We equip observation aircraft for coast guards, forestry services and border posts, each order for one customer's airfield. We need a twin-boom surveillance drone that takes off and lands on a paved runway and carries a stabilised camera. It should see all round, from the horizon to straight down. We add the customer's own sensors, so we need an open place to bolt and plug them in. Some sites stretch an arrester wire across the runway.

Aircraft travel by container and stand outdoors. Two people with hand tools must be able to rig one, and change a failed actuator, away from any workshop.

The maker is a small aircraft builder. It has machining, sheet metal, welding, woodwork, plastics forming, printing, laminating and bonding in house or close by. Suppliers offer castings, forgings, mouldings, extrusions, electronics and engines.

| Target or limit | Value |
|---|---|
| Volume | 12 a year |
| Span, for the hangar door | 10 m at most |
| Transport, part-dismantled, on its wheels | 20-foot container: 5.89 m inside, door 2.34 x 2.28 m |
| Dry mass with camera | 207 kg |
| Take-off mass | 320 kg at most |
| Payload beyond the camera | 40 kg |
| Endurance with that payload | 8 h at 110 km/h |
| Flight load | 3.8 g, no failure at 1.5 times that |
| Landing | 1.5 m/s sink at 320 kg |
| Arrester wire | 16 mm thick, 2 g stop |
| Payload connection | 28 V, 3 A, RS-485 |
| Weather | -10 to 45 °C, rain |
| Price aim, without added sensors | 250,000 dollars |

# The design

**What flight and landing ask**

At 320 kg and 3.8 g the wing lifts 320 x 9.81 x 3.8 = 11.9 kN. A landing at 1.5 m/s brings 360 J, or 180 J a wheel. With about 60 mm of give in leg and tyre, that is 2 x 180 / 0.06 = 6 kN on a wheel. I take 3 kN on the nose wheel. A 2 g stop pulls 6.3 kN.

The wing has about 5.5 m², so at 110 km/h and full mass it flies at a lift coefficient near 1.0. That suits loitering but leaves little margin over the stall. So the autopilot holds a least speed and limits the bank, both set from a measured stall.

**Keeping the propeller out of the picture and off the runway**

An engine in the nose would put its propeller and exhaust ahead of the camera. On the nose's axis, 620 mm up, a 1000 mm propeller would also clear the ground by only 120 mm. So the engine goes behind the wing. Its axis is 885 mm up, which leaves 385 mm below the tips and 370 mm to each boom.

With the tail down, the fin skids touch at about 17°, while the blades would need 19°. The camera hangs under the belly ahead of the main wheels.

**Where the wing comes apart**

A one-piece wing doesn't fit the container. A joint on the centreline would carry about 9 kN m, and the tail would have to come off for every journey, because each half would hold a boom.

I put the joints just outboard of the booms. Each outer panel there lifts 4.3 kN and weighs 0.8 kN at 3.8 g. The net 3.5 kN acts about 1.5 m out, so the joint takes 5.2 kN m. A 25 mm joiner of 7075 slides into the centre spar and is held by two bolts.

The panel's folded spar and its caps have a second moment of about 1.2 million mm⁴. The stress is 5.2 million x 55 / 1.2 million = 238 MPa, or 357 at 1.5 times, against a yield of about 470.

**Metal skins, because of the price**

Carbon sandwich would be lighter. It also needs a mould for every skin and many hours of laying up, spread over twelve aircraft a year. The price aim decides for aluminium sheet, laser-cut, rolled and bonded to ribs, spars and stringers: 0.8 mm on the centre wing and 0.6 mm outboard. Skins are curved one way only, and a rolled strap joins them under the leading edge. This costs mass, as the check shows.

Lightly loaded ribs are 6 mm plywood, or 3 mm in the tail. Fixed ribs at hinges and servos are 3 mm aluminium.

**Taking loads past a plastic fuselage**

The shells are 2.8 mm polycarbonate, vacuum-formed in halves so that they leave their tools. They give the shape and keep rain out. Aluminium sills and longerons, tied by folded webs, carry the loads aft of the front hoop, and two folded girders carry them on to the nose gear. Two 7075 frames hang the fuselage on the wing. The rear one is 20 mm thick, and 30 mm under the tank where the landing load comes in.

Small double-curved fairings are sintered nylon, which needs no tool.

**Legs that spring but aren't bent**

The main legs are 60 x 32 mm in 7075. With 6 kN at the wheel, 510 mm outboard of the pad that carries the leg, the moment is 3.06 kN m. On 9,820 mm³ that gives 311 MPa, against about 420 for thick plate. Bending such a bar to a 280 mm radius would stretch its outside by 16 / 280 = 5.7%, too near cracking. I mill each leg from 65 mm plate.

The arrester hook is 8 mm wear-resistant steel, 18 mm wide at the bend, with a 34 mm opening. A spring link in its pushrod lets wire and runway lift it while the servo stays down.

**Torque at each axis**

Servos drive equal 42 mm arms, so torque passes one to one. Hinge moments assume a coefficient of 0.5 at 110 km/h (573 Pa).

| Axis | Needs | Has, rated |
|---|---|---|
| Flap or aileron, 1.65 x 0.16 m | 12 N m | 16 N m |
| Elevator, 1.70 x 0.10 m | 5 N m | 10 N m |
| Rudder, 0.66 x 0.10 m | 2 N m | 10 N m |
| Nose steering, 380 N of scrub at 42 mm of trail, strut fully in | 16 N m | 16 N m, 26 peak |
| Hook, about 1 kg at 0.5 m | 5 N m | 16 N m |
| Camera pan, 60°/s in 0.1 s | 0.7 N m | 2.5 N m |
| Camera tilt, same | 0.4 N m | 1 N m |
| Propeller, 30 kW at 4500 rpm | 64 N m | 64 N m |

The throttle lever uses the smaller servo too. Surfaces turn in plastic bushes on steel tubes. A boom of 69.85 x 2 mm tube sees about 95 MPa with 0.31 kN of tail load 2.14 m behind its socket.

**Fuel, engine and heat**

If drag is a tenth of the weight, cruise takes 314 N x 30.6 m/s = 9.6 kW, or about 15 kW at the engine with propeller losses and generator. At 0.35 kg/kWh that burns 5.3 kg/h. The tank holds 84 litres near the balance point. It is rotationally moulded polyethylene, with large corner radii and two hollow baffles.

Over a range of 55 °C the 1,140 mm tank grows about 9 mm, so foam cushions hold its ends. The engine sits on rubber behind a 12 mm plywood firewall with a stainless shield. A stainless duct leads hot air out round the silencer.

Engine, servos, gimbal motors, camera block, tyres, propeller, radios and battery are bought.

**Wiring that parts with the wing**

A 28 V bus feeds separately fused branches, and commands run over four RS-485 pairs. Panel, boom and elevator cables part at plugs behind a screwed cover under each side of the centre wing. Brake hoses run down the back of the legs. The added payload bolts to eight M6 holes over the camera and has its own outlet.

**Built round the tank**

Frames, longerons and shells go round the tank. Then come landing gear, engine, electronics and camera, followed by centre wing, tail, outer panels and covers. Wing and tail servos come out through hatches, and the cowl top comes off with the propeller in place. The tank can't be replaced without cutting bonded frames. I accept that for a tank of this length.

**Check against the brief**

- **Volume:** to be tested in the shop; large forming tools are needed only for the fuselage and fin skins and the tank.
- **Span:** met, 8.65 m over the lamps against 10 m.
- **Container:** met with the outer panels off: 5.5 m long, 1.95 m wide, under 2 m high, against 5.89 m and a door of 2.34 x 2.28 m. Racks for the panels aren't in the model yet.
- **Dry mass:** missed. I estimate 238 kg, to be weighed. Losing 31 kg has no cheap cure: do you accept this mass?
- **Take-off mass:** missed with full tank and payload: 238 + 62 + 40 kg, plus 3.7 kg of tail ballast and less 7.6 kg of trim weights that then come out of the nose, is about 336 kg. With 40 kg aboard, fuel is limited to about 62 litres.
- **Payload:** 40 kg bolts on, inside the fuselage; whether the two 30 x 8 mm rails hold it at 1.5 times 3.8 g has to be worked out. A sensor that must look out would need the whole front hatch cut, so a panel of 400 x 250 mm over the rails comes off with six screws, and the opening is cut in this panel. That opens the view up and sideways, but the camera blocks it downward: can your sensors do without? The satellite aerial stands on the panel and leaves about 140 mm free behind it. A longer opening is missed: the aerial must then make room, and a place clear of the transmitting aerials has to be worked out, which the model doesn't have. Even then the rear hoop, which crosses under the panel, keeps the opening to about 300 mm. With the payload alone, the balance point would move to about 21% of the mean chord, ahead of the 25 to 33% I want. So ballast goes round the booms just ahead of the fins, 2.3 m behind the balance point. To regain 4% of the 0.65 m chord, or 26 mm, it takes 320 x 26 / 2,300 = 3.6 kg, to be corrected by weighing. The payload kit holds two split steel blocks for this, 110 x 80 x 50 mm with a 72 mm bore and 1.85 kg each. Four M6 bolts clamp each one round its boom on a rubber strip. At 3.8 g a block adds about 19 MPa to its boom. The elevator should trim this balance; to be tested. The model shows the aircraft without payload, so with the trim weights and without these blocks.
- **Endurance:** not shown. The sum above gives about 8.7 h on 62 litres, but assumes the drag and leaves out take-off and climb; fuel burn has to be measured in flight.
- **Flight load, landing and arrest:** panel spar and main leg hold by the sums above. The centre spar alone would see 9 million x 46 / 1.37 million = 302 MPa, or 453 at 1.5 times, so its alloy and the skins' share have to be settled before release. So has the boom's alloy, for 1.5 x (95 + 19) = 171 MPa. The rest of the load path, the hook included, is to be tested.
- **Wire:** 16 mm fits the hook, but a wire lying flat is missed: with the aircraft level, the lowered hook's point passes about 16 mm above the runway. The wire must be held up on supports; to be tested.
- **Payload connection:** 28 V and RS-485 are met, by socket J12 on the power board with pair 4. For 3 A, its fuse, track and cable have yet to be sized.
- **View:** missed in the sectors where landing gear, aerials, air scoop and propeller mask it. Retracting legs would cost mass and money: do you accept these blind sectors?
- **Weather:** to be tested. For standing outdoors, the polycarbonate needs a finish against sun and spilt petrol, still to be chosen.
- **Rigging and actuator changes by two people:** to be tested; two bolts lock each panel, and one plug joins its cables.
- **Price:** not costed. Sheet skins, formed shells and flat-cut ribs serve it.

Two gaps are small. In a hard landing the propeller may have only 15 mm left when the skids touch, before the engine sinks on its rubber. That sink, about 23 mm, could use up this gap if both come at once, and it takes most of the 27 mm under the gearbox. Both need measuring on the first aircraft. The skids alone can't guard the blades, as a boom bends about 30 mm for each 0.1 kN on its skid. So the autopilot keeps the nose below 12° near the runway: with legs and tyres pressed in, the skids touch at about 15.5°, and 3.5° less gives the blade tips, 1,120 mm behind the axle, 1,120 x tan 3.5° = 69 mm more. Nose steering has nothing in hand at its rating with the strut fully in, and needs a test as well. Each lot of spar sheet needs a trial fold.

Three things hold up the release: the load path has to be proved as listed above, the stall has to be measured for the autopilot's limits, and the balance with payload has to be weighed.

design.py (build123d, millimetres) builds the pieces and their assembly, and ends with product, the parts list, where each made piece names the folder of its shop programs. Part 1 of 5:

FILE: design.py
"""Twin-boom observation drone of 8.6 m span, with a pusher engine and a camera ball. x runs aft from the nose, y to the right wing."""
import math
from functools import cache

from build123d import *


BOND, RIB_BOND = 0.15, 0.1  # epoxy lines
SEAM = 0.09  # half of the epoxy line between two half shells
STOCK_PLAY = 0.8  # an extrusion is bonded against two sides of its window, and has this room on the others
GAP = 0.5  # half of the gap round a cover; the sealing tape in it is left off
PITCH = {3: 0.5, 4: 0.7, 5: 0.8, 6: 1, 8: 1.25, 10: 1.5, 12: 1.75, 16: 2}
CLEAR = {3: 3.4, 4: 4.5, 5: 5.5, 6: 6.6, 8: 9, 10: 11, 12: 12.5}

# Fuselage. Places on its skin are (x, angle): 0 is the right side, 90 the crown, 180 the left side, 270 the keel.
HULL_WALL = 2.8
HALF, KEEL, WAIST, CROWN = 220, 498, 770, 1012
FULL_TOP, FULL_BELLY, DEADRISE = 2.3, 4, 0.03
NOSE_Z, NOSE_LENGTH, CAP_END = 620, 1100, 40
SPLICE, FIREWALL, COWL_END = 1880, 3260, 3780
COWL_TAPER, COWL_NARROWS, COWL_DROPS, COWL_ROUND = 3300, 40, 18, 70
FRONT_SEAM, REAR_SEAM = 910, 860  # edges of the dorsal cover
STRIP_X, STRIP_Z, STRIP_PITCH = (1130, 1430, 1730), 779, 70
LATCHES, LATCH_PITCH = {39: (1925, 2120), 27: (3095, 3205)}, 36  # angle: places along x
COWL_SCREW_X, COWL_TABS = 3278, (12, -9, -70, 168, 189, 250)
HATCH_TABS, COWL_TOP_TABS, SEAM_TAB_RADII = ((230, 46), (520, 15.5), (830, 5)), ((3300, 23.5), (3700, 24)), (128, 215, 300)
VENTS = ((1915, 195), (3215, 195))
SENSOR_PANEL, SENSOR_TABS = (1445, 1845, 124), ((1475, 62), (1645, 62), (1815, 62))  # from, to and half width of the hatch's removable panel over the payload
AERIALS = {"spare": (640, 90), "command": (975, 90), "rod": (1305, 90), "satellite": (1580, 90), "video": (875, 278), "blade": (1200, 256)}
AERIAL_WASHER = 4  # its rubber face beds on the curved skin and seals the hole
WASHER_SQUEEZE, SEAL_SQUEEZE = 0.6, 2.5  # how far the aerials' washers and the filler's ring are drawn into the skin
LAMP_X, LAMP_Z, LAMP_DUCT = 165, 517, 220
SCOOP_X, SCOOP_END, SCOOP_Z, SCOOP_WIDTH = 3470, 3755, 420, 240
BULGE_X, BULGE_Y, BULGE_Z = 3440, 182, 850

# Frames, longerons, trays and tank
PLY = 6
GEAR_FRAME, BAY_FRAME, HOOPS, TANK_HOOP, TANK_END = 340, 580, (1050, 1530), 2190, 3050  # front faces
NOSE_PLATE, BAY_PLY, FIREWALL_PLY, SHIELD, TAB = 10, 12, 12, 0.5, 4
FRONT_FRAME, REAR_FRAME, LUG_FILLET, NOTCH_RELIEF = 10, 20, 10, 5  # plates of the wing frames, and radii of their loaded corners
REAR_BOW, REAR_BOW_TOP = 30, 595  # the rear one is thicker where it curves round under the tank and takes the belly beam
FRAME_SLOTS = ((60, 115, 801, 823), (130, 195, 803, 823), (187, 206, 665, 745))  # y and z of the slots that lighten the rear one
TRIM, TRIM_COUNT, TRIM_Z, TRIM_BOLT_Y = (200, 125, 20), 2, 733, 55  # they put the balance point at 29% of the mean chord when the camera is the only payload
SILL_Y, SILL_Z, SILL, SILL_END = 216.6, 762, (20, 30, 4), FIREWALL - 1.2
RAIL_Y, RAIL_Z, RAIL = 202, 635, (25, 25, 3)
GIRDER_Y, GIRDER_TOE, GIRDER_LENGTH, GIRDER_SHEET, GIRDER_FLANGE, GIRDER_DEPTH = 121, 5.5, 795, 1.5, 19, SILL_Z - RAIL_Z  # for 3 kN on the nose wheel
GIRDER_BOLTS, GIRDER_BOLT_Y, CLEAT, CLEAT_PITCH = (758, 772, 786), 10, (22, 112), 30
WEB_SHEET = 1
SIDE_WEBS = {"A": (370, (1330,)), "B": (335, (1705,)), "C": (232, (2070, 2629)), "D": (276, (2353, 2911)), "E": (148, (3132,))}  # length, and middles along x
TRAY, TRAY_SCREW_Y, TRAY_SCREWS = 4, 187, ((1260, 1500), (3075, 3212))
PAYLOAD_RAILS, PAYLOAD_RAIL, PAYLOAD_FEET = (1660, 1770), (30, 422, 8), (16, 409)
TRAY_Z = RAIL_Z + TRAY
TANK_HALF, TANK_FLOOR, TANK_TOP, TANK_ROUND, TANK_WALL = 173, 539, 784, 62, 4
TANK_PAD, TANK_END_GAP, BAFFLES = 4, 12, (2270, 2660)  # pads and cushions take up the moulding's 1% and its growth in heat
FILLER_X, FILLER_TOP, BREATHER, PICKUP = 2060, CROWN - 6, (1975, -90), (2380, -30)
FILLER_BEAD, DRAIN = CROWN - 16, (2960, 35)
BATTERY_X, BATTERY_FLOOR, BATTERY_FEET = 800, RAIL_Z + GIRDER_SHEET, (240, 226)
BOX, BOX_FEET = (110, 76, 45), (126, 56)
PORTS = {"Flight computer": 4, "Command radio": 3, "Video transmitter": 3, "Transponder": 2, "Engine controller": 5, "Fuel pump": 3, "Brake actuator": 4, "Backup receiver": 3}
PORT_PITCH, PORT_Z, GROMMET_Y, GROMMET_Z, UNION_THREAD = 22, 50, 50, 900, 21
BOXES = {"Flight computer": (1400, 135), "Command radio": (1170, 135), "Video transmitter": (1170, -135), "Transponder": (1400, -135), "Engine controller": (3150, 135)}
PUMP_AT, BRAKE_UNIT_AT = (3150, 0), (3150, -135)
POWER_BOARD_X, POWER_BOARD, POWER_BOARD_HOLES = 1300, (200, 110), (92, 98, 3, 2)
WING_BOARD_X, WING_BOARD, WING_BOARD_HOLES = 345, (80, 124), (68, 112, 2, 2)
RECEIVER_X, STANDOFF = 455, 10
SWITCHES = ((1250, -11), (1330, -11))  # master and ignition
FEEDER = "+WING_R +WING_R A1 +LAMP A2 +WING_L +WING_L GND GND B1 NAV_RET B2 GND GND"
SOCKETS = {  # place on the board, and nets from pin 1. RS-485 pairs A and B: 1 right controls, 2 left controls, 3 engine and command radio, 4 payload and gear
    "Power": {"J1": (-84, 30, "GND +28V"), "J2": (84, 6, "GND +28V"), "J3": (18, 44, "+PILOT A1 A2 A3 A4 GND B1 B2 B3 B4"), "J4": (-62, 44, "+RADIO A3 GND B3"), "J5": (-20, -44, "+VIDEO A4 GND B4"),
              "J6": (18, -44, "+XPDR A3 GND B3"), "J7": (46, -44, "+CAMERA A4 GND B4"), "J8": (-76, -44, "+STEER A4 +LAMP GND B4 LAMP_RET"), "J9": (76, -36, FEEDER),
              "J10": (72, 44, "+ENGINE A3 IGNITION A4 +BRAKE GND B3 GND B4 GND"), "J11": (-16, 44, "IGNITION GND"), "J12": (44, 44, "+PAYLOAD A4 GND B4")},
    "Wing": {"J1": (-24, 0, FEEDER), "J2": (-21, 44, "+FLAP_R A1 +LAMP A1 +AILERON_R GND B1 NAV_RET B1 GND"), "J3": (-21, -44, "+FLAP_L A2 +LAMP A2 +AILERON_L GND B2 NAV_RET B2 GND"),
             "J4": (3, 44, "+RUDDER_R A1 +LAMP GND B1 NAV_RET"), "J5": (3, -44, "+RUDDER_L A2 +LAMP GND B2 NAV_RET"), "J6": (23, 44, "+ELEVATOR A1 GND B1"), "J7": (23, -44, "+RECEIVER A2 GND B2")},
}

# Wing, for 320 kg at 3.8 g. Its sections lie in XY, x from the root's leading edge, y up from the chord; z runs along the span.
WING_X, WING_Z, INCIDENCE, DIHEDRAL = 2225, 885, 1.5, 2.3
CHORD, TIP_CHORD = 735, 505
CENTRE_SKIN, PANEL_SKIN, TAILPLANE_SKIN = 0.8, 0.6, 0.5
STRAP, RIB_NOSE = 0.5, 20  # a rolled strap, bedded in epoxy paste, joins the skins under the leading edge
STRAP_AXES = {"centre": (19, 1.6), "root": (18.7, 1.5), "tip": (19.3, 3.45), "tailplane": (14, 0)}  # from the leading edge
LOWER_SEAM, TAIL_SEAM = 0.003, 0.008  # shares of the chord: the skins start where the rolls can curve them, and the seam is filled flush
STRINGER, STRINGER_WALL = 15, 1
UPPER, LOWER, TAIL_FOIL = (0.235, 1, 2), (0.07, 0.42, 3), (0.13, 1, 2)  # slope at the trailing edge, length and fullness of the nose
ROOT_Y, BREAK_Y, PANEL_Y, SKIN_TAIL, EDGE_STRIP = 110, 960, 964, CHORD - 6, 25
BAY, RIB, TIP_CAP = 1660, 3, 15
PANEL, SPAR_LENGTH, SKIN_END = 2 * BAY + RIB, 2 * BAY - 0.1, 0.3
SPAR_X, SPAR_Y, CENTRE_SPAR = 274, 25, (92, 50, 6)
SPAR_ROOT, SPAR_TIP, SPAR_TIP_Y, SPAR_SHEET, SPAR_BEND = (90, 60), (56, 40), 12, 3, 21  # height and flange; 7075-T6 folds at 7 thicknesses
CAP_X, CAP, REAR_WEB, REAR_SHEET, REAR_BEND = SPAR_X + SPAR_SHEET + SPAR_BEND + 1, 10, 540, 0.8, 5  # spar caps, on the flat of the flanges, and rear spar of the outer panels
REAR_SPAR_X, REAR_SPAR_Y, REAR_SPAR = 530, 15, (40, 20, 3)
WING_BOLT_Y = 75
TONGUE, TONGUE_IN, TONGUE_OUT, TONGUE_BOLTS, TONGUE_SCREWS = 25, 320, 385, (40, 80, 120, 285, 325, 365), (140, 295)
TONGUE_SEAT = 81  # milled between the centre spar's flanges, 0.1 over the joiner
REAR_PIN, LOOM_HOLE = (480, 38), (358, 30)
PLAIN_RIBS = (400, 790, 2550, 2940)
FLAP_HINGE, FLAP_NOSE, FLAP_CHORD = (575, 12.3), 23.4, 160
FLAP_RIB, AILERON_RIB, RIB_END, ROD_TAIL = 1160, 2153, REAR_WEB - RIB_BOND, 12
SHROUD_END = FLAP_HINGE[0] - 15
UNDERSIDE = math.degrees(math.atan(LOWER[0]))
DROOP = UNDERSIDE + math.degrees(math.atan(FLAP_HINGE[1] / FLAP_CHORD))
TIP_LAMP, WHIP_X, WHIP_Y, WHIP_LENGTH, WHIP_RAKE = (300, 14), 318, 922, 1000, 32

# Booms and tail
BOOM_Y, BOOM_D, BOOM_WALL, BOOM_RISE = 905, 69.85, 2, 2  # 2 3/4 inch tube
TAIL_X, TAIL_Z, BOOM_LENGTH = 4860, 954, 2275
SOCKET_D, SOCKET_LENGTH, BOOM_BOLTS, BOOM_RIB = 80, 250, (50, 200), 8
SOCKET_FLATS, SOCKET_WALL, SOCKET_STOP, BOOM_SEAT, BOOM_BORE, BOOM_RIVETS = 76, 5.5, 4, 69.75, 66.2, 45
BOOM_RIB_Y = BOOM_Y - SOCKET_FLATS / 2 - BOOM_RIB
CENTRE_BAY = (BOOM_RIB_Y - ROOT_Y) / 5
CENTRE_RIBS = [ROOT_Y + k * CENTRE_BAY for k in range(5)]
RIGGING_HATCH, RIGGING_HATCH_D = (385, CENTRE_RIBS[-1] + (CENTRE_BAY + PLY) / 2), 104  # over the plugs of panel and boom
STRINGERS = {  # from, to, and places on the root chord
    "Centre": (ROOT_Y + PLY + 1, BOOM_RIB_Y - 1, (150, 215, 350, 420, 485)), "Long": (RIB + 10, BAY + RIB, (188, 368, 428, 488)), "Short": (RIB + 1, PLAIN_RIBS[1] + RIB, (136, 240))}
CONE_X, CONE_END, FITTING_D, FITTING_END, SPIGOT, FITTING_PORT = -10, 80, 42, 228, 80, 70
CANT, FIN_CHORD, FIN_TOP, FIN_FOOT, FIN_TOP_NOSE, FIN_FOOT_NOSE = 10.5, 430, 726, -188, 155, 140
FIN_SKIN, FIN_SPAR_X, FIN_RIBS, TAIL_SPAR_D = 1.5, 175, (-140, 520), 25
RUDDER_HINGE, RUDDER_FOOT, RUDDER_RIB, FIN_LAMP_X, WICK_X = 330, 58, 290, 220, 300
TAIL_NOSE, TAIL_FLAP_CHORD = 12, 100
TAILPLANE_X, TAILPLANE_CHORD, TAILPLANE_HALF, TAILPLANE_SPAR, TAILPLANE_BOLT, SPAR_REACH, SPOT_FACE = 20, 345, 855, 85, 195, 8, 17
TAIL_SPACER_D = 12  # the rear bolt clamps the end rib to the tail fitting through a spacer
ELEVATOR_HINGE, ELEVATOR_ROD, CUFF_LAP, SKID_PLUG = TAILPLANE_CHORD - TAIL_FLAP_CHORD, 1768, 14, 6

# Every servo drives its horn through the same parallelogram. Along the hinge: servo, rib from 0, horn and arm from LEVER_Z, rod ends.
LINK, ARM, LEVER, LEVER_Z, SLOT_Z, SLOT = 110, 42, 6, 4.5, 5, 12
BALL_Z, HINGE_D, SERVO_HEX = LEVER_Z + LEVER + 4, 6, 10
LARGE_SERVO = (-78, 22, 30, 70, ((-70, 9), (-70, -9), (-30, 9), (-30, -9)))  # from, to, width, depth, tapped holes
SMALL_SERVO = (-20, 70, 26, 56, ((62, 7), (62, -7), (28, 7), (28, -7)))
# Each servo comes out through a hatch under its blister. Places are (x, z) on the rig
WING_HATCH, WING_HATCH_D, HATCH_RIM, HATCH_CLOCK, HATCH_WALL = (-131, -25), 140, 18, 76, 2
TAIL_HATCH, TAIL_HATCH_SCREWS = (-135, -36, -76, 40), ((-85, -87), (-85, 52))

# Landing gear, for 320 kg sinking at 1.5 m/s
STEER_X, STEER_BLOCKS, STEER_BLOCK, SPINDLE_R, SPINDLE_TOP, LEG_BOLTS = 372, (545, 640), 22, 21, 673.7, (455, 490)
BRACKET_BOLT_Y, BRACKET_BOLT_Z = 30, (620, 659)  # hold the steering servo on the bay frame
KNEE, NOSE_AXLE, STRUT_TOP, STRUT_FOOT = (224, 253), (380, 75), (388, 408), (308, 182)
CHEEK_Y, FORK_Y, STRUT_LENGTH, SPRING_SEAT, SPRING_LENGTH = 14, 21.2, math.dist(STRUT_TOP, STRUT_FOOT), 40, 150
AXLE_X, AXLE_Z, TRACK = 2720, 130, 1280
LEG, LEG_ROUND, LEG_START, LEG_Y, LEG_Z, LEG_BEND, LEG_END, GEAR_BOLTS = (60, 32), 6, 20, 546, 464, 280, 95, (42, 90)
SADDLE, CLAMP_Y, CLAMP_BOLT_Z, LEG_PLAY = 64, 171, 498, 0.3
GEAR_PAD, GEAR_PAD_ANGLE, GEAR_PAD_SEAT = (20, 4), -58.5, 0.25  # its seat in the saddle lies so far outside the skin
BEAM, BEAM_TOP, TENON, TENON_Y, TENON_Z = (-42, 27, -150, 150), 535, (20, 12), 66, 519
BEAM_BOLTS, BEAM_BOLT_Z = (20, 112), 522
LEG_FACE = LEG_Y + LEG[1] / 2 - TRACK / 2  # along the axle, from the wheel's middle
HUB_IN, HUB_OUT, RIM_BOLT_R, DISC_BOLT_R, SHOE_BOLT, CALIPER_BOLTS = -59, 30, 38, 25.5, 38, ((74, 16), (74, -16))
HOSE_EXIT_X, HOSE_Y, HOSE_Z = 2810, 70, 522
HOOK_X, HOOK_Z, HOOK_SHANK, HOOK_DROOP, HOOK_BEND = 2774, 464, 834, 4.7, 26
HOOK_THICK, HOOK_WIDE, HOOK_THROAT, HOOK_STOP = 8, 14, 18, (34, 9.3)  # the throat yields at 14 kN, over twice the pull of a 2 g arrest
HOOK_LUG, HOOK_BOLTS = (HOOK_THICK + 3, 20), ((-38, -8), (-70, -8))  # width and drop of the saddle's lug
HOOK_BALL_Z, LINK_STROKE = BALL_Z + HOOK_THICK - LEVER, 18  # the spring link lets runway and wire lift the hook fully while the servo stays down

# Camera ball, from its centre
BALL_X, BALL_Z0, BALL_R, BALL_HALF, BALL_WALL = 1715, 435, 150, 85, 3
YOKE_Z, YOKE, YOKE_ARM_Y, DECK_Z, ISOLATORS = 166, 8, 109, 220, (220, 370)
SHELL_SCREW_R, CAMERA_X, CAMERA_POSTS, WINDOW_X, LENSES = 106, 21, (110, 80), -128, ((-31, 68), (37, 52))

# Engine and propeller
ENGINE_X, ENGINE_Z, MOUNT_PITCH, MOUNT_RING, BUFFER = 3400, 740, 190, 4, 16
ENGINE_FOOT, BUFFER_SPIGOT = 10, 26
ENGINE_SINK = 12  # further room under gearbox and exhaust, as the engine sinks on its buffers in a hard landing
DUCT_X, DUCT_HALF, DUCT_Z, DUCT_SHEET, DUCT_SCREW_Z = (66, 345), 69, (-203, -84), 0.8, -95  # from the engine's foot
THROTTLE, THROTTLE_SCREWS, EXHAUST_Z = (130, 30, 185), ((-21, 10), (-32, -2)), 590
PROP_X, PROP_Z, PROP_HUB, PROP_PITCH, PROP_ANGLE, PROP_BOLT_R = 3815, 885, 50, 750, 52, 37.5  # six M8 on a 75 circle
PROP_D = 1000  # the fin skids meet the runway before the blades do, also with legs and tyres pressed in
BLADE = ((35, 56, 0.6), (100, 72, 0.34), (180, 98, 0.18), (270, 106, 0.13), (360, 94, 0.11), (445, 70, 0.1), (PROP_D / 2, 42, 0.1))  # radius, chord, thickness

# Frames of reference. A rig is (place, hand): pieces are stacked along its z, the other way round if hand is -1.
SIDES = (1, -1)  # right, left
UPRIGHT, ACROSS, FLIP = Rot(90, 0, 0), Plane.YZ.location, Rot(180, 0, 0)
LOW, HIGH, CORNER = (Align.CENTER, Align.CENTER, Align.MIN), (Align.CENTER, Align.CENTER, Align.MAX), (Align.MIN, Align.MIN)
WING = Pos(WING_X, 0, WING_Z) * Rot(0, INCIDENCE, 0)
TAIL = Pos(TAIL_X, 0, TAIL_Z) * Rot(0, -BOOM_RISE, 0)
TURRET, ENGINE = Pos(BALL_X, 0, BALL_Z0), Pos(ENGINE_X, 0, ENGINE_Z)
PROP = Pos(PROP_X, 0, PROP_Z) * ACROSS * Rot(0, 0, PROP_ANGLE)
SPAR_SLOPE = math.degrees(math.atan((SPAR_Y - SPAR_TIP_Y) / PANEL))
CENTRES = [(WING * UPRIGHT, -s) for s in SIDES]
PANELS = [(WING * Pos(0, s * PANEL_Y, 0) * Rot(90 + s * DIHEDRAL, 0, 0), -s) for s in SIDES]
TONGUE_Y = PANEL_Y - SPAR_Y * math.sin(math.radians(DIHEDRAL))
TONGUES = [(WING * Pos(SPAR_X - TONGUE / 2, s * TONGUE_Y, SPAR_Y) * Rot(0, 0, s * 90) * UPRIGHT, s) for s in SIDES]
BOOMS = [TAIL * Pos(CONE_X - BOOM_LENGTH, s * BOOM_Y, 0) * ACROSS for s in SIDES]
GIRDERS = [Pos(GEAR_FRAME + NOSE_PLATE, s * GIRDER_Y, RAIL_Z) * Rot(0, 0, s * GIRDER_TOE) for s in SIDES]
FINS = [(TAIL * Pos(0, s * BOOM_Y, 0) * Rot(90 - s * (90 - CANT), 0, 0), s) for s in SIDES]
TAILPLANES = [(TAIL * Pos(TAILPLANE_X, 0, 0) * UPRIGHT, -s) for s in SIDES]
WHEELS = [(Pos(AXLE_X, s * TRACK / 2, AXLE_Z) * UPRIGHT, -s) for s in SIDES]
NOSE_SIDES = [(UPRIGHT, -s) for s in SIDES]
BALL_SIDES = [(TURRET * UPRIGHT, -s) for s in SIDES]
FLAPS = [(place * Pos(*FLAP_HINGE, hand * z) * Rot(0, 0, UNDERSIDE), hand) for z in (FLAP_RIB, AILERON_RIB) for place, hand in PANELS]
STEERING = (Pos(STEER_X, 0, SPINDLE_TOP - LEVER_Z) * Rot(0, 0, 180), 1)
RUDDERS = [(place * Pos(RUDDER_HINGE, 0, hand * RUDDER_RIB), hand) for place, hand in FINS]
ELEVATOR = (TAILPLANES[0][0] * Pos(ELEVATOR_HINGE, 0, -SLOT_Z), 1)
THROTTLE_RIG = (ENGINE * Pos(*THROTTLE) * UPRIGHT, -1)
HOOK = (Pos(HOOK_X, RIB + HOOK_LUG[0] / 2, HOOK_Z) * UPRIGHT, 1)
LARGE_RIGS, SMALL_RIGS = [*FLAPS, STEERING, HOOK], [*RUDDERS, ELEVATOR, THROTTLE_RIG]
RIGS = [*FLAPS, STEERING, *SMALL_RIGS, HOOK]
STRUT = Pos(STRUT_FOOT[0], 0, STRUT_FOOT[1]) * Rot(0, math.degrees(math.atan2(STRUT_TOP[0] - STRUT_FOOT[0], STRUT_TOP[1] - STRUT_FOOT[1])), 0)


def flat(rig, x, y, z, turn=0):
    """The place on a rig of a piece that is the same on both faces."""
    return rig[0] * Pos(x, y, rig[1] * z) * Rot(0, 0, turn)


def on(rig, x, y, z, way=1):
    """The place on a rig of a piece whose z points up the stack, or down it."""
    return flat(rig, x, y, z) * Rot(0 if way * rig[1] > 0 else 180, 0, 0)


def ring(radius, count, start=0):
    return [(radius * math.cos(a), radius * math.sin(a)) for a in (math.radians(start + 360 * k / count) for k in range(count))]


def grid(dx, dy, nx=2, ny=2):
    return [(dx * (i - (nx - 1) / 2), dy * (j - (ny - 1) / 2)) for i in range(nx) for j in range(ny)]


# ---------------------------------------------------------------- features that many pieces share
def holes(d, *places):
    with Locations(*places):
        Circle(d / 2, mode=Mode.SUBTRACT)


def panel(x0, x1, y0, y1, r=0, mode=Mode.ADD):
    with Locations(((x0 + x1) / 2, (y0 + y1) / 2)):
        RectangleRounded(x1 - x0, y1 - y0, r, mode=mode) if r else Rectangle(x1 - x0, y1 - y0, mode=mode)


def block(x=(-6000, 6000), y=(-6000, 6000), z=(-6000, 6000), mode=Mode.ADD):
    with Locations((sum(x) / 2, sum(y) / 2, sum(z) / 2)):
        Box(abs(x[1] - x[0]), abs(y[1] - y[0]), abs(z[1] - z[0]), mode=mode)


def trim(**limits):
    block(**limits, mode=Mode.INTERSECT)


def boss(d, z0, z1, *places, mode=Mode.ADD):
    """A cylinder from z0 to z1 along the z of each place."""
    with Locations(*[(p if isinstance(p, Location) else Pos(*p)) * Pos(0, 0, (z0 + z1) / 2) for p in places or [Pos()]]):
        Cylinder(d / 2, abs(z1 - z0), mode=mode)


def bore(d, z0, z1, *places):
    boss(d, z0, z1, *places, mode=Mode.SUBTRACT)


def drilled(d, depth, *places):
    """A blind hole down the z of each place, with the drill's point."""
    bore(d, -depth, 0, *places)
    with Locations(*[p * Pos(0, 0, -depth) * FLIP for p in places]):
        Cone(d / 2, 0, 0.3 * d, align=LOW, mode=Mode.SUBTRACT)


def tapped(d, depth, *places):
    drilled(round(d - PITCH[d], 1), depth + 3 * PITCH[d], *places)
    bore(d, -depth, 0, *places)


def link(*eyes):
    """The outline round a chain of eyes (x, y, radius)."""
    with BuildSketch() as outline:
        for (x0, y0, r0), (x1, y1, r1) in zip(eyes, eyes[1:]):
            way, spread = math.atan2(y1 - y0, x1 - x0), math.acos((r0 - r1) / math.hypot(x1 - x0, y1 - y0))
            Polygon(*[(x + r * math.cos(way + s * spread), y + r * math.sin(way + s * spread)) for x, y, r, s in ((x0, y0, r0, -1), (x1, y1, r1, -1), (x1, y1, r1, 1), (x0, y0, r0, 1))], align=None)
        for x, y, r in eyes:
            with Locations((x, y)):
                Circle(r)
    return outline.sketch


def folded_section(corners, wall, bend=3):
    """A sheet folded at a radius of bend thicknesses; it lies to the left of the way through the corners."""
    corners = [Vector(p) for p in corners]
    lefts = [Vector(0, 0, 1).cross(b - a).normalized() for a, b in zip(corners, corners[1:])]
    facing = [p + (a + b) * wall / (1 + a.dot(b)) for p, a, b in zip(corners, [lefts[0], *lefts], [*lefts, lefts[-1]])]
    with BuildSketch() as section:
        Polygon(*corners, *facing[::-1], align=None)
        for p, q, a, b in zip(corners[1:], facing[1:], lefts, lefts[1:]):
            for corner, radius in zip((q, p) if a.cross(b).Z > 0 else (p, q), (bend * wall, (bend + 1) * wall)):
                fillet(section.vertices().sort_by_distance(corner)[0], radius)
    return section.sketch


def turned(*profile):
    """A body turned about z from (radius, z) corners."""
    with BuildPart() as body:
        with BuildSketch(Plane.XZ):
            with BuildLine():
                Polyline(*profile, close=True)
            make_face()
        revolve(axis=Axis.Z)
    return body.part


def teardrop(nose, tail, radius, end_radius):
    """A streamlined body about x, thickest at x = 0."""
    with BuildPart() as body:
        with BuildSketch():
            with BuildLine():
                Bezier((-nose, 0), (-nose, 0.55 * radius), (-0.55 * nose, radius), (0, radius))
                Bezier((0, radius), (tail / 2, radius), (tail, end_radius))
                Polyline((tail, end_radius), (tail, 0), (-nose, 0))
            make_face()
        revolve(axis=Axis.X)
    return body.part


def handed(part, hand, about=Plane.XY):
    return part if hand > 0 else mirror(part, about)


# ---------------------------------------------------------------- the fuselage's lines
def hull_point(x, angle):
    grown = 1 - max(1 - x / NOSE_LENGTH, 0) ** 2
    taper = max((x - COWL_TAPER) / (COWL_END - COWL_TAPER), 0) ** 2
    tuck = COWL_ROUND - math.sqrt(COWL_ROUND**2 - max(x - COWL_END + 0.87 * COWL_ROUND, 0) ** 2)
    waist = NOSE_Z + (WAIST - NOSE_Z) * grown**1.2
    c, s = math.cos(math.radians(angle)), math.sin(math.radians(angle))
    full = 2 + ((FULL_TOP + 0.7 * taper if s > 0 else FULL_BELLY) - 2) * grown
    reach = (abs(c) ** full + abs(s) ** full) ** (-1 / full)
    y = (HALF * grown**0.5 - COWL_NARROWS * taper - tuck) * reach * c
    up = NOSE_Z + (CROWN - NOSE_Z) * grown**0.66 - COWL_DROPS * taper - tuck - waist
    down = waist - NOSE_Z + (NOSE_Z - KEEL) * grown**0.35 - tuck - DEADRISE * abs(y)
    return Vector(x, y, waist + (up if s > 0 else down) * reach * s)


def hull_normal(x, angle):
    return (hull_point(x, angle + 0.01) - hull_point(x, angle - 0.01)).cross(hull_point(x + 0.1, angle) - hull_point(x - 0.1, angle)).normalized()


def spot(x, angle, inset=0):
    """A place on the skin, or so far under it: z points out, x aft."""
    out = hull_normal(x, angle)
    return Plane(hull_point(x, angle) - out * inset, Vector(1, 0, 0) - out * out.X, out).location


@cache
def hull_section(x, inset=0, headroom=0):
    """The outline at x, inset under the skin and by the headroom more at the crown, as a face in (y, z)."""
    points = []
    for angle in range(-90, 271, 6):
        source = x
        for _ in range(3 if inset else 0):
            source = x + inset * hull_normal(source, angle).X
        point = hull_point(source, angle) - hull_normal(source, angle) * (inset + headroom * max(math.sin(math.radians(angle)), 0))
        points.append(Vector(point.Y, point.Z))
    return Face(Wire([Edge.make_spline(half, parameters=list(range(31))) for half in (points[:31], points[30:])]))


@cache
def hull(stations, inset=0):
    with BuildPart() as body:
        for x in stations:
            with BuildSketch(Plane.YZ.offset(x)):
                add(hull_section(x, inset))
        loft()
    return body.part


NOSE_STATIONS = (*[20 + (NOSE_LENGTH - 56) * (k / 18) ** 2.2 + 2 * k for k in range(18)], *range(NOSE_LENGTH, SPLICE, 100), SPLICE - 20, SPLICE + 20)
MID_STATIONS = (SPLICE - 30, FIREWALL + 30)
COWL_STATIONS = (FIREWALL - 20, FIREWALL + 5, *[COWL_END + 2 - (COWL_END - COWL_TAPER - 28) * (k / 20) ** 2.4 - 1.5 * k for k in range(20, -1, -1)])
LINING = HULL_WALL + BOND


# ---------------------------------------------------------------- aerofoils
def foil_height(u, form):
    slope, nose, fullness = form
    return slope * (1 - u) * math.sqrt(1 - max(1 - u / nose, 0) ** fullness)


def foil_point(nose, chord, form, side, inset, t):
    """The point at the share t squared of the chord, inset under the surface."""
    at = lambda t: Vector(nose + chord * t * t, side * chord * math.copysign(1, t) * foil_height(t * t, form))
    way = (at(t + 1e-4) - at(t - 1e-4)).normalized()
    return at(t) + Vector(way.Y, -way.X) * side * inset


def foil_curve(nose, chord, form, side, inset=0, steps=30, start=0):
    """One side of an aerofoil from a share of its chord aft; 30 steps reach the trailing edge."""
    points = [foil_point(nose, chord, form, side, inset, math.sqrt(start) + (1 - math.sqrt(start)) * k / 30) for k in range(steps + 1)]
    return Edge.make_spline(points, parameters=list(range(steps + 1)))


def between(a, b):
    """The face between two curves that run the same way."""
    return Face(Wire([a, b, *[Edge.make_line(a @ end, b @ end) for end in (0, 1) if (a @ end - b @ end).length > 1e-4]]))


def foil(nose, chord, inset=0, forms=(TAIL_FOIL, TAIL_FOIL)):
    steps = 28 if inset > 0 else 30
    return between(foil_curve(nose, chord, forms[0], 1, inset, steps), foil_curve(nose, chord, forms[1], -1, inset, steps))


def foil_skin(stations, form, side, wall, start=0):
    """The upper or lower skin through stations (z, nose, chord), from a share of its chord aft."""
    with BuildPart() as skin:
        for z, nose, chord in stations:
            with BuildSketch(Plane.XY.offset(z)):
                add(between(*[foil_curve(nose, chord, form, side, inset, start=start) for inset in (0, wall)]))
        loft(ruled=True)
    return skin.part


def make_nose_strap(surface):
    radius, arc, length = STRAPS[surface]
    with BuildPart() as strap:
        with BuildSketch(Plane.XZ):
            panel(radius - STRAP, radius, -length / 2, length / 2)
        revolve(axis=Axis.Z, revolution_arc=arc)
    return strap.part


def panel_strap_place(hand):
    root, tip = Vector(STRAP_AXES["root"]), Vector(STRAP_AXES["tip"]) + (CHORD - TIP_CHORD, 0, hand * PANEL)
    along = (tip - root) * hand
    return Plane((root + tip) / 2, Vector(0, 1, 0).cross(along), along).location * Rot(0, 0, 135)


def foil_body(stations, inset):
    with BuildPart() as body:
        for z, nose, chord in stations:
            with BuildSketch(Plane.XY.offset(z)):
                add(foil(nose, chord, inset))
        loft(ruled=True)
    return body.part


def wing_station(z):
    nose = (CHORD - TIP_CHORD) * z / PANEL
    return z, nose, CHORD - nose


def fin_station(z):
    nose = FIN_TOP_NOSE * z / FIN_TOP if z > 0 else FIN_FOOT_NOSE * z / FIN_FOOT
    return z, nose, FIN_CHORD - nose


def wing_section(z, inset=PANEL_SKIN + BOND):
    return foil(*wing_station(z)[1:], inset, (UPPER, LOWER))


def under_skin(x, z, side, inset):
    """The height of a panel's upper (1) or lower face, inset under it."""
    _, nose, chord = wing_station(z)
    height = lambda at: chord * foil_height((at - nose) / chord, UPPER if side > 0 else LOWER)
    return side * (height(x) - inset * math.hypot(1, height(x + 0.5) - height(x - 0.5)))


def wing_top(x, z, inset=0):
    """A place on the centre wing's upper skin, in section coordinates."""
    height = lambda at: CHORD * foil_height(at / CHORD, UPPER)
    return Pos(x, height(x), z) * Rot(0, 0, math.degrees(math.atan(height(x + 0.5) - height(x - 0.5)))) * Rot(-90, 0, 0) * Pos(0, 0, -inset)


def wedge(radius, chord, inset=0):
    """A control surface's section about its hinge: a round nose and straight flanks."""
    r, lean = radius - inset, math.asin(radius / chord)
    x, y = r * math.sin(lean), r * math.cos(lean)
    with BuildSketch() as section:
        with BuildLine():
            ThreePointArc((x, y), (-r, 0), (x, -y))
            Polyline((x, -y), (r / math.sin(lean), 0), (x, y))
        make_face()
    return section.sketch


CENTRE_STATIONS = [(ROOT_Y, 0, CHORD), (BREAK_Y, 0, CHORD)]
PANEL_STATIONS = [wing_station((PANEL - SKIN_END) * k / 4) for k in range(5)]
FIN_STATIONS = [fin_station(z) for z in (FIN_FOOT, 0, FIN_TOP)]
TAILPLANE_STATIONS = [((TAILPLANE_HALF + CUFF_LAP) * k / 5, 0, TAILPLANE_CHORD) for k in range(-5, 6, 2)]
STRAPS = {"centre": (18, 120, BREAK_Y - ROOT_Y), "panel": (18, 120, PANEL), "tailplane": (10.5, 160, 2 * TAILPLANE_HALF)}  # radius, arc, length
NOSE_RIBS = dict(zip("ABCDEFG", sorted((*PLAIN_RIBS, FLAP_RIB, BAY, AILERON_RIB))))
BOOM_IN_WING = CENTRES[1][0].inverse() * BOOMS[1]
END_PLAY = LEVER_Z - RIB
FLAP_SPAN = (FLAP_RIB + SLOT_Z - BAY + END_PLAY, FLAP_RIB + SLOT_Z - LEVER_Z)  # from the slot of the middle hinge
RUDDER_SPAN = (RUDDER_FOOT + LEVER_Z - RUDDER_RIB - SLOT_Z, FIN_TOP - LEVER_Z - RUDDER_RIB - SLOT_Z)
ELEVATOR_SPAN = (LEVER_Z - TAILPLANE_HALF, TAILPLANE_HALF - LEVER_Z)
FLAP_FORM, TAIL_FORM = (FLAP_NOSE, FLAP_CHORD, 0.5, 166), (TAIL_NOSE, TAIL_FLAP_CHORD, 0.4, 142)  # nose radius, chord, sheet, pitch of the formers


# ---------------------------------------------------------------- fuselage skins
def side_spot(x, side, y=HALF):
    return Pos(x, side * y, STRIP_Z) * Rot(-90 * side, 0, 0)


def strip_screws(y=HALF):
    return [side_spot(x + dx, s, y) for s in SIDES for x in STRIP_X for dx in (-STRIP_PITCH / 2, STRIP_PITCH / 2)]


def latch_spots(angle, inset=0):
    return [spot(x, a, inset) * Rot(0, 0, turn) for x in LATCHES[angle] for a, turn in ((angle, 180), (180 - angle, 0))]


def latch_screws():
    return [p * Pos(s * LATCH_PITCH / 2, 0, 0) for angle in LATCHES for p in latch_spots(angle) for s in SIDES]


def cowl_screws():
    return [spot(COWL_SCREW_X, a) for a in COWL_TABS]


def seam_spots(tabs, inset=0):
    return [spot(x, a, inset) * Rot(0, 0, turn) for x, angle in tabs for a, turn in ((angle, 180), (180 - angle, 0))]


@cache
def hull_skin(stations):
    with BuildPart() as skin:
        add(hull(stations))
        add(hull(stations, HULL_WALL), mode=Mode.SUBTRACT)
    return skin.part


def make_front_shell(side):
    with BuildPart() as shell:
        add(hull_skin(NOSE_STATIONS))
        trim(x=(CAP_END, SPLICE - SEAM), y=(side * SEAM, side * 300), z=(0, WAIST - GAP))
        bore(2 * BALL_R + 6, KEEL - 10, KEEL + 60, (BALL_X, 0))
        bore(48, KEEL, KEEL + 60, (STEER_X, 0))
        bore(16, KEEL, KEEL + 60, (LAMP_DUCT, 0))
        bore(CLEAR[12], -8, 5, spot(*AERIALS["video"]), spot(*AERIALS["blade"]), *[spot(*s) for s in SWITCHES])
    return shell.part


def make_front_hatch():
    with BuildPart() as hatch:
        add(hull_skin(NOSE_STATIONS))
        trim(x=(CAP_END, SPLICE - GAP), z=(WAIST + GAP, 1100))
        bore(CLEAR[4], -8, 5, *strip_screws(), *seam_spots(HATCH_TABS))
        bore(CLEAR[12], -8, 5, *[spot(*AERIALS[name]) for name in ("spare", "command", "rod")])
        x0, x1, half = SENSOR_PANEL
        block((x0 - GAP, x1 + GAP), (-half - GAP, half + GAP), (900, 1100), Mode.SUBTRACT)
    return hatch.part


def make_sensor_panel():  # comes off for a sensor that must look out
    x0, x1, half = SENSOR_PANEL
    with BuildPart() as cover:
        add(hull_skin(NOSE_STATIONS))
        trim(x=(x0 + GAP, x1 - GAP), y=(GAP - half, half - GAP), z=(900, 1100))
        bore(CLEAR[4], -8, 5, *seam_spots(SENSOR_TABS))
        bore(CLEAR[12], -8, 5, spot(*AERIALS["satellite"]))
    return cover.part


def wing_saddle():
    """What is cut from the top of the rear shells, in (x, z)."""
    with BuildSketch() as cut:
        add(Pos(WING_X, WING_Z) * Rot(0, 0, -INCIDENCE) * wing_section(0, -1.5))
        panel(WING_X - 2, FIREWALL + 20, WING_Z - 8, 1100, 4)
        panel(WING_X + 0.8 * CHORD, FIREWALL + 20, REAR_SEAM - GAP, 1100)
    return cut.sketch


def make_rear_shell(side):
    with BuildPart() as shell:
        add(hull_skin(MID_STATIONS))
        trim(x=(SPLICE + SEAM, FIREWALL - GAP), y=(side * SEAM, side * 300), z=(0, FRONT_SEAM - GAP))
        extrude(Plane.XZ * wing_saddle(), 300, both=True, mode=Mode.SUBTRACT)
        bore(22, KEEL - 5, KEEL + 30, *[(AXLE_X, side * y) for y in (*GEAR_BOLTS, gear_pads(GEAR_PAD[1] / 2)[0].position.Y)])
        bore(8.2, -8, 5, *[spot(*v) for v in VENTS])
        bore(22, KEEL - 5, KEEL + 30, (HOSE_EXIT_X, side * HOSE_Y), DRAIN)  # brake hose, hook lead and drains
    return shell.part


def wing_arch():
    """What is cut from the right side of the dorsal cover to clear the wing, in (x, y)."""
    wall = [spot(WING_X, a / 4, HULL_WALL).position for a in range(60, 300)]
    edge = []
    for u in (0.02, 0.05, 0.1, 0.2, 0.3, 0.4, 0.5, 0.6, 0.7, 0.8, 0.9, 1):
        top = (WING * Pos(u * CHORD, 0, CHORD * foil_height(u, UPPER) + 1.5)).position
        edge.append((top.X, next(p.Y for p in wall if p.Z > top.Z)))
    with BuildSketch() as cut:
        with BuildLine():
            crest = Spline((WING_X - 2, edge[0][1] + 16), *edge)
            turn = JernArc(crest @ 1, crest % 1, 5, 80)
            Polyline(turn @ 1, ((turn @ 1).X, HALF + 20), (WING_X - 2, HALF + 20), crest @ 0)
        make_face()
    return cut.sketch


def dorsal_relief():
    """The wing arch and the raised front edge of the dorsal cover's right side, in (x, y)."""
    edge = next(p.Y for p in (spot(WING_X, a / 10, HULL_WALL).position for a in range(200, 600)) if p.Z > FRONT_SEAM)
    with BuildSketch() as cut:
        add(wing_arch())
        panel(SPLICE - 20, WING_X + 40, edge, HALF + 20)
    return cut.sketch


def make_dorsal_cover():
    with BuildPart() as cover:
        add(hull_skin(MID_STATIONS))
        trim(x=(SPLICE + GAP, FIREWALL - GAP), z=(REAR_SEAM + GAP, 1100))
        with BuildSketch():
            add(dorsal_relief())
            mirror(about=Plane.XZ)
        extrude(amount=1100, mode=Mode.SUBTRACT)
        bore(CLEAR[4], -8, 5, *latch_screws())
        bore(74, CROWN - 20, CROWN + 5, (FILLER_X, 0))  # filler neck
    return cover.part


def make_cowl_side(side):
    with BuildPart() as cowl:
        add(hull_skin(COWL_STATIONS))
        trim(x=(FIREWALL + GAP, COWL_END), y=(side * SEAM, side * 300), z=(0, REAR_SEAM - SEAM))
        bore(CLEAR[4], -8, 5, *cowl_screws())
        bore(50, KEEL - 5, KEEL + 40, *[(SCOOP_X + 120 + x, side * (59 + y)) for x, y in grid(65, 58, 3, 2)])  # cooling air from the scoop
    return cowl.part


def make_cowl_top():
    with BuildPart() as cowl:
        add(hull_skin(COWL_STATIONS))
        trim(x=(FIREWALL + GAP, COWL_END), z=(REAR_SEAM + 2 * GAP, 1100))
        bore(CLEAR[4], -8, 5, *seam_spots(COWL_TOP_TABS))
    return cowl.part


def make_cowl_grille():
    with BuildPart() as grille:
        with BuildSketch():
            add(hull_section(COWL_END - 4, LINING))
            with Locations((0, PROP_Z - ENGINE_SINK / 2)):
                SlotCenterToCenter(ENGINE_SINK, 100, rotation=90, mode=Mode.SUBTRACT)
            holes(70, (0, EXHAUST_Z - ENGINE_SINK))
            panel(-DUCT_HALF - 8, DUCT_HALF + 8, EXHAUST_Z - 42, ENGINE_Z + DUCT_Z[1] + 10, 15, Mode.SUBTRACT)
            with Locations((0, ENGINE_Z + 28 - ENGINE_SINK)), GridLocations(0, 38, 1, 3):
                SlotOverall(220, 28, mode=Mode.SUBTRACT)
        extrude(amount=1, both=True)
    return grille.part


def scoop_body(inset):
    with BuildPart() as body:
        for x, floor in ((SCOOP_X - inset, SCOOP_Z - inset / 4), (SCOOP_END - inset, KEEL - 6 - inset / 4)):
            with BuildSketch(Plane.YZ.offset(x)):
                panel(inset - SCOOP_WIDTH / 2, SCOOP_WIDTH / 2 - inset, floor + inset, KEEL + 120 - inset, 14 - inset)
        loft()
    return body.part


def make_scoop():
    with BuildPart() as scoop:
        add(scoop_body(0))
        add(scoop_body(2.5), mode=Mode.SUBTRACT)
        add(hull(COWL_STATIONS, -BOND), mode=Mode.SUBTRACT)
    return scoop.part


def make_cowl_bulge(side):
    with BuildPart() as bulge:
        with Locations(Pos(BULGE_X + 110, BULGE_Y + 8, BULGE_Z) * Rot(0, 0, -4) * Rot(180, 0, 0)):
            add(teardrop(110, 150, 46, 8))
            add(teardrop(107, 146, 43.5, 6), mode=Mode.SUBTRACT)
        add(hull(COWL_STATIONS, -BOND), mode=Mode.SUBTRACT)
    return handed(bulge.part, side, Plane.XZ)


def make_nose_cap():
    with BuildPart() as cap:
        add(hull((4, 6, 9, 14, 21, 30, CAP_END - 2 * SEAM)))
        add(hull((CAP_END - 6, CAP_END + 2, CAP_END + 10, CAP_END + 20), LINING + 0.05))
        add(hull((22, 28, 36, 48, CAP_END + 22), 8), mode=Mode.SUBTRACT)
        bore(12.2, 0, 30, Pos(0, 0, NOSE_Z) * ACROSS)
    return cap.part


def make_lamp_fairing():
    with BuildPart() as fairing:
        with Locations(Pos(LAMP_X + 20, 0, LAMP_Z) * Rot(-90, 0, 0)):
            add(teardrop(50, 115, 24, 9))
        trim(x=(LAMP_X, 400))
        bore(36.2, 0, 22, Pos(LAMP_X, 0, LAMP_Z) * ACROSS)
        bore(32, 0, 68, Pos(LAMP_X, 0, LAMP_Z + 3) * ACROSS)
        bore(16, LAMP_Z, KEEL + 60, (LAMP_DUCT, 0))
        add(hull(NOSE_STATIONS, -BOND), mode=Mode.SUBTRACT)
    return fairing.part


def make_vent_pipe():
    with BuildPart() as pipe:
        with BuildLine(Plane.YZ):
            stub = Line((0, -10), (0, 6))
            turn = JernArc((0, 6), (0, 1), 16, 80)
            PolarLine(turn @ 1, 42, direction=turn % 1)
        with BuildSketch(Plane.XY.offset(-10)):
            Circle(4)
            Circle(3, mode=Mode.SUBTRACT)
        sweep()
    return pipe.part


def make_hatch_strip():
    with BuildPart() as strip:
        with BuildSketch():
            SlotOverall(95, 13)
            holes(CLEAR[4], *grid(STRIP_PITCH, 0, 2, 1))
        extrude(amount=1.5)
    return strip.part


def latch_radius(angle):
    return round(Edge.make_three_point_arc(*[spot(WING_X, angle + a, LINING).position for a in (-9, -3, 3)]).radius) - 5


def make_curved_tab(radius, width, screws):
    with BuildPart() as tab:
        with BuildSketch(Plane(Pos(0, 0, -radius) * Rot(-math.degrees(10 / radius), 0, 0) * UPRIGHT)):
            panel(-width / 2, width / 2, radius - TAB, radius)
        revolve(axis=Axis((0, 0, -radius), (1, 0, 0)), revolution_arc=math.degrees(48 / radius))
        bore(4, -TAB - 2, 1, *grid(LATCH_PITCH, 0, screws, 1))
    return tab.part


def make_latch_tab(angle):
    return make_curved_tab(latch_radius(angle), 60, 2)


def make_seam_tab(k):
    return make_curved_tab(SEAM_TAB_RADII[k], 20, 1)


def make_sensor_tab():
    return make_curved_tab(latch_radius(SENSOR_TABS[0][1]), 20, 1)


def make_cowl_tab():
    with BuildPart() as tab:
        with BuildSketch():
            panel(-62, 10, -9, 9, 3)
            holes(4, (0, 0))
        extrude(amount=-TAB)
    return tab.part


# ---------------------------------------------------------------- frames, longerons, trays and tank
def frame_blank(x):
    with BuildSketch() as blank:
        add(hull_section(x, LINING, 0.8))
        for s in SIDES if x >= HOOPS[0] else ():
            panel(*sorted((s * (SILL_Y - SILL[0] - 0.1), s * 230)), SILL_Z - 0.1, SILL_Z + SILL[1] + STOCK_PLAY, mode=Mode.SUBTRACT)
            panel(*sorted((s * (RAIL_Y - RAIL[0] - STOCK_PLAY), s * (RAIL_Y + 0.1))), RAIL_Z - RAIL[1] - STOCK_PLAY, RAIL_Z + 0.1, mode=Mode.SUBTRACT)
    return blank.sketch


def tank_window():
    panel(-TANK_HALF - TANK_PAD, TANK_HALF + TANK_PAD, TANK_FLOOR - TANK_PAD, TANK_TOP + TANK_PAD, TANK_ROUND + TANK_PAD, Mode.SUBTRACT)
    panel(-RAIL_Y, RAIL_Y, RAIL_Z - RAIL[1] - STOCK_PLAY, RAIL_Z + 0.1, mode=Mode.SUBTRACT)


def girder_y(x):
    """The outer face of the right nose girder's web."""
    return GIRDER_Y + (x - GEAR_FRAME - NOSE_PLATE) * math.tan(math.radians(GIRDER_TOE))


def girder_slots(x, thickness=PLY, overrun=1):
    for s in SIDES:
        for y0, y1, z0, z1 in ((-GIRDER_FLANGE - overrun, 1, RAIL_Z - 0.1, RAIL_Z + 4), (-3, 1, RAIL_Z, SILL_Z), (-3, GIRDER_FLANGE + overrun, SILL_Z - 4, SILL_Z + 0.1)):
            panel(*sorted(s * (girder_y(x + thickness / 2) + y) for y in (y0, y1)), z0, z1, mode=Mode.SUBTRACT)


def girder_bolts(side):
    """Where the bolts pass the faces of the lap on the longeron, and of that under the sill."""
    return [Pos(x, side * y, z) for y, z in ((-GIRDER_BOLT_Y, 0), (GIRDER_BOLT_Y, GIRDER_DEPTH)) for x in GIRDER_BOLTS]

def cleat_screws(side):
    return [Pos(CLEAT[0] / 2 + 2, 0, GIRDER_DEPTH / 2 + z) * Rot(-90 * side, 0, 0) for z, _ in grid(CLEAT_PITCH, 0, 3, 1)]


CLEAT_BOLTS = [(GIRDER_Y - CLEAT[0] / 2 - 1, z) for z, _ in grid(CLEAT_PITCH, 0, 4, 1)]
GIRDER_SECTION = [(-GIRDER_FLANGE, 0), (0, 0), (0, GIRDER_DEPTH - GIRDER_SHEET), (GIRDER_FLANGE, GIRDER_DEPTH - GIRDER_SHEET)]
WEB_STEP = HALF - HULL_WALL - RAIL_Y - 0.2
WEB_SECTION = [(WEB_SHEET, -RAIL[1]), (WEB_SHEET, 2), (WEB_STEP, GIRDER_DEPTH - 20), (WEB_STEP, GIRDER_DEPTH - BOND), (WEB_SHEET, GIRDER_DEPTH - BOND)]


def make_nose_girder(side):  # carries sill and longeron on to the nose frame
    with BuildPart() as girder:
        with BuildSketch(Plane.YZ.offset(2)):
            add(folded_section(GIRDER_SECTION, GIRDER_SHEET))
        extrude(amount=GIRDER_LENGTH - 2)
        bore(4.1, -2, 2, *girder_bolts(1))
        bore(6.1, -2, 2, *cleat_screws(1))
    return handed(girder.part, side, Plane.XZ)


def cleat_section():
    inside = lambda x: girder_y(GEAR_FRAME + NOSE_PLATE + x) - GIRDER_SHEET / math.cos(math.radians(GIRDER_TOE))
    return [(0, GIRDER_Y - CLEAT[0]), (CLEAT[0], GIRDER_Y - CLEAT[0]), (CLEAT[0], inside(CLEAT[0])), (0, inside(0))]


def make_girder_cleat():
    with BuildPart() as cleat:
        with BuildSketch():
            Polygon(*cleat_section(), align=None)
        extrude(amount=CLEAT[1] / 2, both=True)
        bore(6, -30, 30, *[Pos(0, y, z) * ACROSS for y, z in CLEAT_BOLTS], *[Pos(0, GIRDER_Y, -GIRDER_DEPTH / 2) * Rot(0, 0, GIRDER_TOE) * p for p in cleat_screws(1)])
    return cleat.part


def make_side_web(kind):  # ties sill and longeron into one girder; the shell is bonded to its upper edge
    with BuildPart() as web:
        with BuildSketch(Plane.YZ):
            add(folded_section(WEB_SECTION, WEB_SHEET))
        extrude(amount=SIDE_WEBS[kind][0] / 2, both=True)
        if kind == "A":  # the switches reach through it
            with BuildSketch(Plane.XZ), Locations((0, 83.5)), GridLocations(SWITCHES[1][0] - SWITCHES[0][0], 0, 3, 1):
                RectangleRounded(38, 30, 5)
            extrude(amount=-WEB_STEP, mode=Mode.SUBTRACT)
        for s in SIDES if kind == "B" else ():  # clear of the payload rails' screws
            block(sorted((s * 32, s * 78)), (0, 5.5), (GIRDER_DEPTH - 5, GIRDER_DEPTH), Mode.SUBTRACT)
    return web.part


def make_payload_rail():
    with BuildPart() as rail:
        with BuildSketch():
            RectangleRounded(*PAYLOAD_RAIL[:2], 4)
            holes(CLEAR[4], *grid(*PAYLOAD_FEET))
            holes(6, *grid(0, 100, 1, 4))
        extrude(amount=PAYLOAD_RAIL[2])
    return rail.part


def make_gear_frame():
    with BuildPart() as frame:
        with BuildSketch():
            add(frame_blank(GEAR_FRAME))
            holes(40, (90, 610), (-90, 610))
            holes(CLEAR[6], *[(s * y, RAIL_Z + GIRDER_DEPTH / 2 + z) for s in SIDES for y, z in CLEAT_BOLTS])
            holes(50, (33, 685))  # the steering horn swings into it
            holes(CLEAR[8], *[(s * 30, z + STEER_BLOCK / 2) for z in STEER_BLOCKS for s in SIDES], *[(s * TRIM_BOLT_Y, TRIM_Z) for s in SIDES])
        extrude(amount=NOSE_PLATE)
    return frame.part


def make_trim_weight():
    with BuildPart() as weight:
        with BuildSketch():
            RectangleRounded(*TRIM[:2], 25)
            holes(CLEAR[8], *[(s * TRIM_BOLT_Y, 0) for s in SIDES])
        extrude(amount=TRIM[2])
    return weight.part


BRACKET_BOLTS = [(s * BRACKET_BOLT_Y, z) for z in BRACKET_BOLT_Z for s in SIDES]


def make_bay_frame():
    with BuildPart() as frame:
        with BuildSketch():
            add(frame_blank(BAY_FRAME))
            panel(-110, 110, 700, 880, 80, Mode.SUBTRACT)
            panel(-90, 90, 545, 595, 24, Mode.SUBTRACT)
            holes(28, (115, 664), (-115, 664))
            holes(CLEAR[5], *BRACKET_BOLTS)
            girder_slots(BAY_FRAME, BAY_PLY, 2.5)  # the round ends that the router leaves lie beyond the flanges
        extrude(amount=BAY_PLY)
    return frame.part


def make_hoop(x):
    with BuildPart() as frame:
        with BuildSketch():
            add(frame_blank(x))
            with BuildSketch(mode=Mode.SUBTRACT):
                add(hull_section(x, 70 if x == HOOPS[0] else 52))
                panel(-300, 300, RAIL_Z, 1100, mode=Mode.INTERSECT)
            panel(-130, 130, 540, 605, 30, Mode.SUBTRACT)
            if x == HOOPS[0]:
                girder_slots(x)
        extrude(amount=PLY)
    return frame.part


def make_splice_bulkhead():  # walls the tank off from the electrics; the looms are potted in its slot
    with BuildPart() as frame:
        with BuildSketch():
            add(frame_blank(SPLICE))
            panel(-45, 80, TANK_TOP + 5, TANK_TOP + 30, 8, Mode.SUBTRACT)
        extrude(amount=2 * PLY)
    return frame.part


def make_rear_bulkhead():
    with BuildPart() as frame:
        with BuildSketch():
            add(frame_blank(SPLICE))
            panel(-135, 135, TANK_TOP + 5, 940, 60, Mode.SUBTRACT)
            holes(20, *[(s * HOSE_Y, HOSE_Z) for s in SIDES])
        extrude(amount=PLY)
    return frame.part


def make_tank_hoop():
    with BuildPart() as frame:
        with BuildSketch():
            add(frame_blank(TANK_HOOP))
            tank_window()
            panel(-110, 110, TANK_TOP + 30, 965, 60, Mode.SUBTRACT)
        extrude(amount=PLY)
    return frame.part


WING_FRAMES = ((SPAR_X + CENTRE_SPAR[2], SPAR_Y, FRONT_FRAME), (REAR_SPAR_X, REAR_SPAR_Y, REAR_FRAME))


def wing_frame_place(x):
    return WING * Pos(x, 0, -(WING * Pos(x, 0, 0)).position.Z) * ACROSS


def make_wing_frame(x, bolt, thickness):  # the front one hangs the fuselage on the wing; the rear one carries a landing on one wheel
    chord_line = (WING * Pos(x, 0, 0)).position.Z
    bow = thickness if x < REAR_SPAR_X else REAR_BOW
    lift, lean = (t * math.tan(math.radians(INCIDENCE)) - BOND for t in (bow, thickness))  # keep the back face off belly and longerons
    shoulder, lug = chord_line - 37, ROOT_Y - 5
    rail_y, rail_z = RAIL_Y + 0.1, (RAIL_Z - RAIL[1] - STOCK_PLAY, RAIL_Z + 0.1 + lean)
    sill_y, sill_z = SILL_Y - SILL[0] - 0.1, (SILL_Z - 0.1, SILL_Z + SILL[1] + STOCK_PLAY + lean)
    with BuildPart() as frame:
        with BuildSketch() as outline:
            add(Pos(0, lift) * frame_blank(WING_X))
            panel(-300, 300, shoulder, 1100, mode=Mode.SUBTRACT)
            panel(-lug, lug, TANK_TOP + 10, chord_line + bolt + 20, 15)
            tank_window()
            panel(-rail_y, rail_y, *rail_z, mode=Mode.SUBTRACT)
            for s in SIDES:
                panel(*sorted((s * sill_y, s * 230)), *sill_z, mode=Mode.SUBTRACT)
                fillet(outline.vertices().sort_by_distance((s * sill_y, sill_z[1], 0))[0], NOTCH_RELIEF)
                fillet(outline.vertices().sort_by_distance((s * lug, shoulder, 0))[0], LUG_FILLET)
                holes(2 * NOTCH_RELIEF, (s * (sill_y + NOTCH_RELIEF), sill_z[0]), *[(s * (rail_y - NOTCH_RELIEF), z) for z in rail_z])
            holes(CLEAR[10] - 0.8, *[(s * WING_BOLT_Y, chord_line + bolt) for s in SIDES])
            panel(-45, 45, TANK_TOP + 20, TANK_TOP + 50, 12, Mode.SUBTRACT)
            if x < REAR_SPAR_X:  # mortises for the belly beam's arms
                with Locations(*[(s * TENON_Y, TENON_Z) for s in SIDES]):
                    Rectangle(TENON[0] + 0.3, TENON[1] + 0.3, mode=Mode.SUBTRACT)
                panel(-45, 45, shoulder + 18, chord_line + bolt, 20, Mode.SUBTRACT)
            else:
                holes(CLEAR[10] - 0.8, *[(s * y, BEAM_BOLT_Z) for s in SIDES for y in BEAM_BOLTS])
                panel(-55, 55, shoulder + 14, chord_line + bolt + 6, 20, Mode.SUBTRACT)
                for y0, y1, z0, z1 in FRAME_SLOTS:
                    for s in SIDES:
                        panel(*sorted((s * y0, s * y1)), z0, z1, 8, Mode.SUBTRACT)
        extrude(amount=bow)
        if bow > thickness:
            with BuildSketch(Plane.YZ):
                panel(REAR_BOW_TOP, 1100, thickness, 2 * bow, NOTCH_RELIEF)
            extrude(amount=300, both=True, mode=Mode.SUBTRACT)
    return frame.part


def make_firewall(thickness):  # the shield covers the ends of sills and longerons; firestop sealant closes its rim and the grommet
    with BuildPart() as wall:
        with BuildSketch():
            add(hull_section(FIREWALL, LINING, 0.8) if thickness == SHIELD else frame_blank(FIREWALL))
            holes(CLEAR[8], *[(y, ENGINE_Z + z) for y, z in grid(MOUNT_PITCH, MOUNT_PITCH)])
            holes(22, (GROMMET_Y, GROMMET_Z))
            holes(CLEAR[12], (-GROMMET_Y, GROMMET_Z))
            for tab, out in ((spot(FIREWALL, a, LINING).position, hull_normal(FIREWALL, a)) for a in COWL_TABS):
                with Locations((tab.Y, tab.Z)):
                    Rectangle(2 * TAB + 1, 20, rotation=math.degrees(math.atan2(out.Z, out.Y)), mode=Mode.SUBTRACT)
        extrude(amount=thickness)
    return wall.part


def make_sill(side):
    width, height, wall = SILL
    with BuildPart() as sill:
        with BuildSketch(Plane.YZ.offset(HOOPS[0])):
            Rectangle(width, wall, align=CORNER)
            Rectangle(wall, height, align=CORNER)
        extrude(amount=SILL_END - HOOPS[0])
        bore(4, -wall, 0, *[Pos(p.position.X, 0, STRIP_Z - SILL_Z) * UPRIGHT for p in strip_screws()[:6]])
        bore(4, 0, wall, *[(x + s * PAYLOAD_FEET[0] / 2, SILL_Y - PAYLOAD_FEET[1] / 2) for x in PAYLOAD_RAILS for s in SIDES])
        bore(4.1, 0, wall, *[(p.X, SILL_Y - p.Y) for p in ((GIRDERS[0] * bolt).position for bolt in girder_bolts(1)[3:])])
    return handed(sill.part, -side, Plane((0, 0, 0), z_dir=(0, 1, -1)))
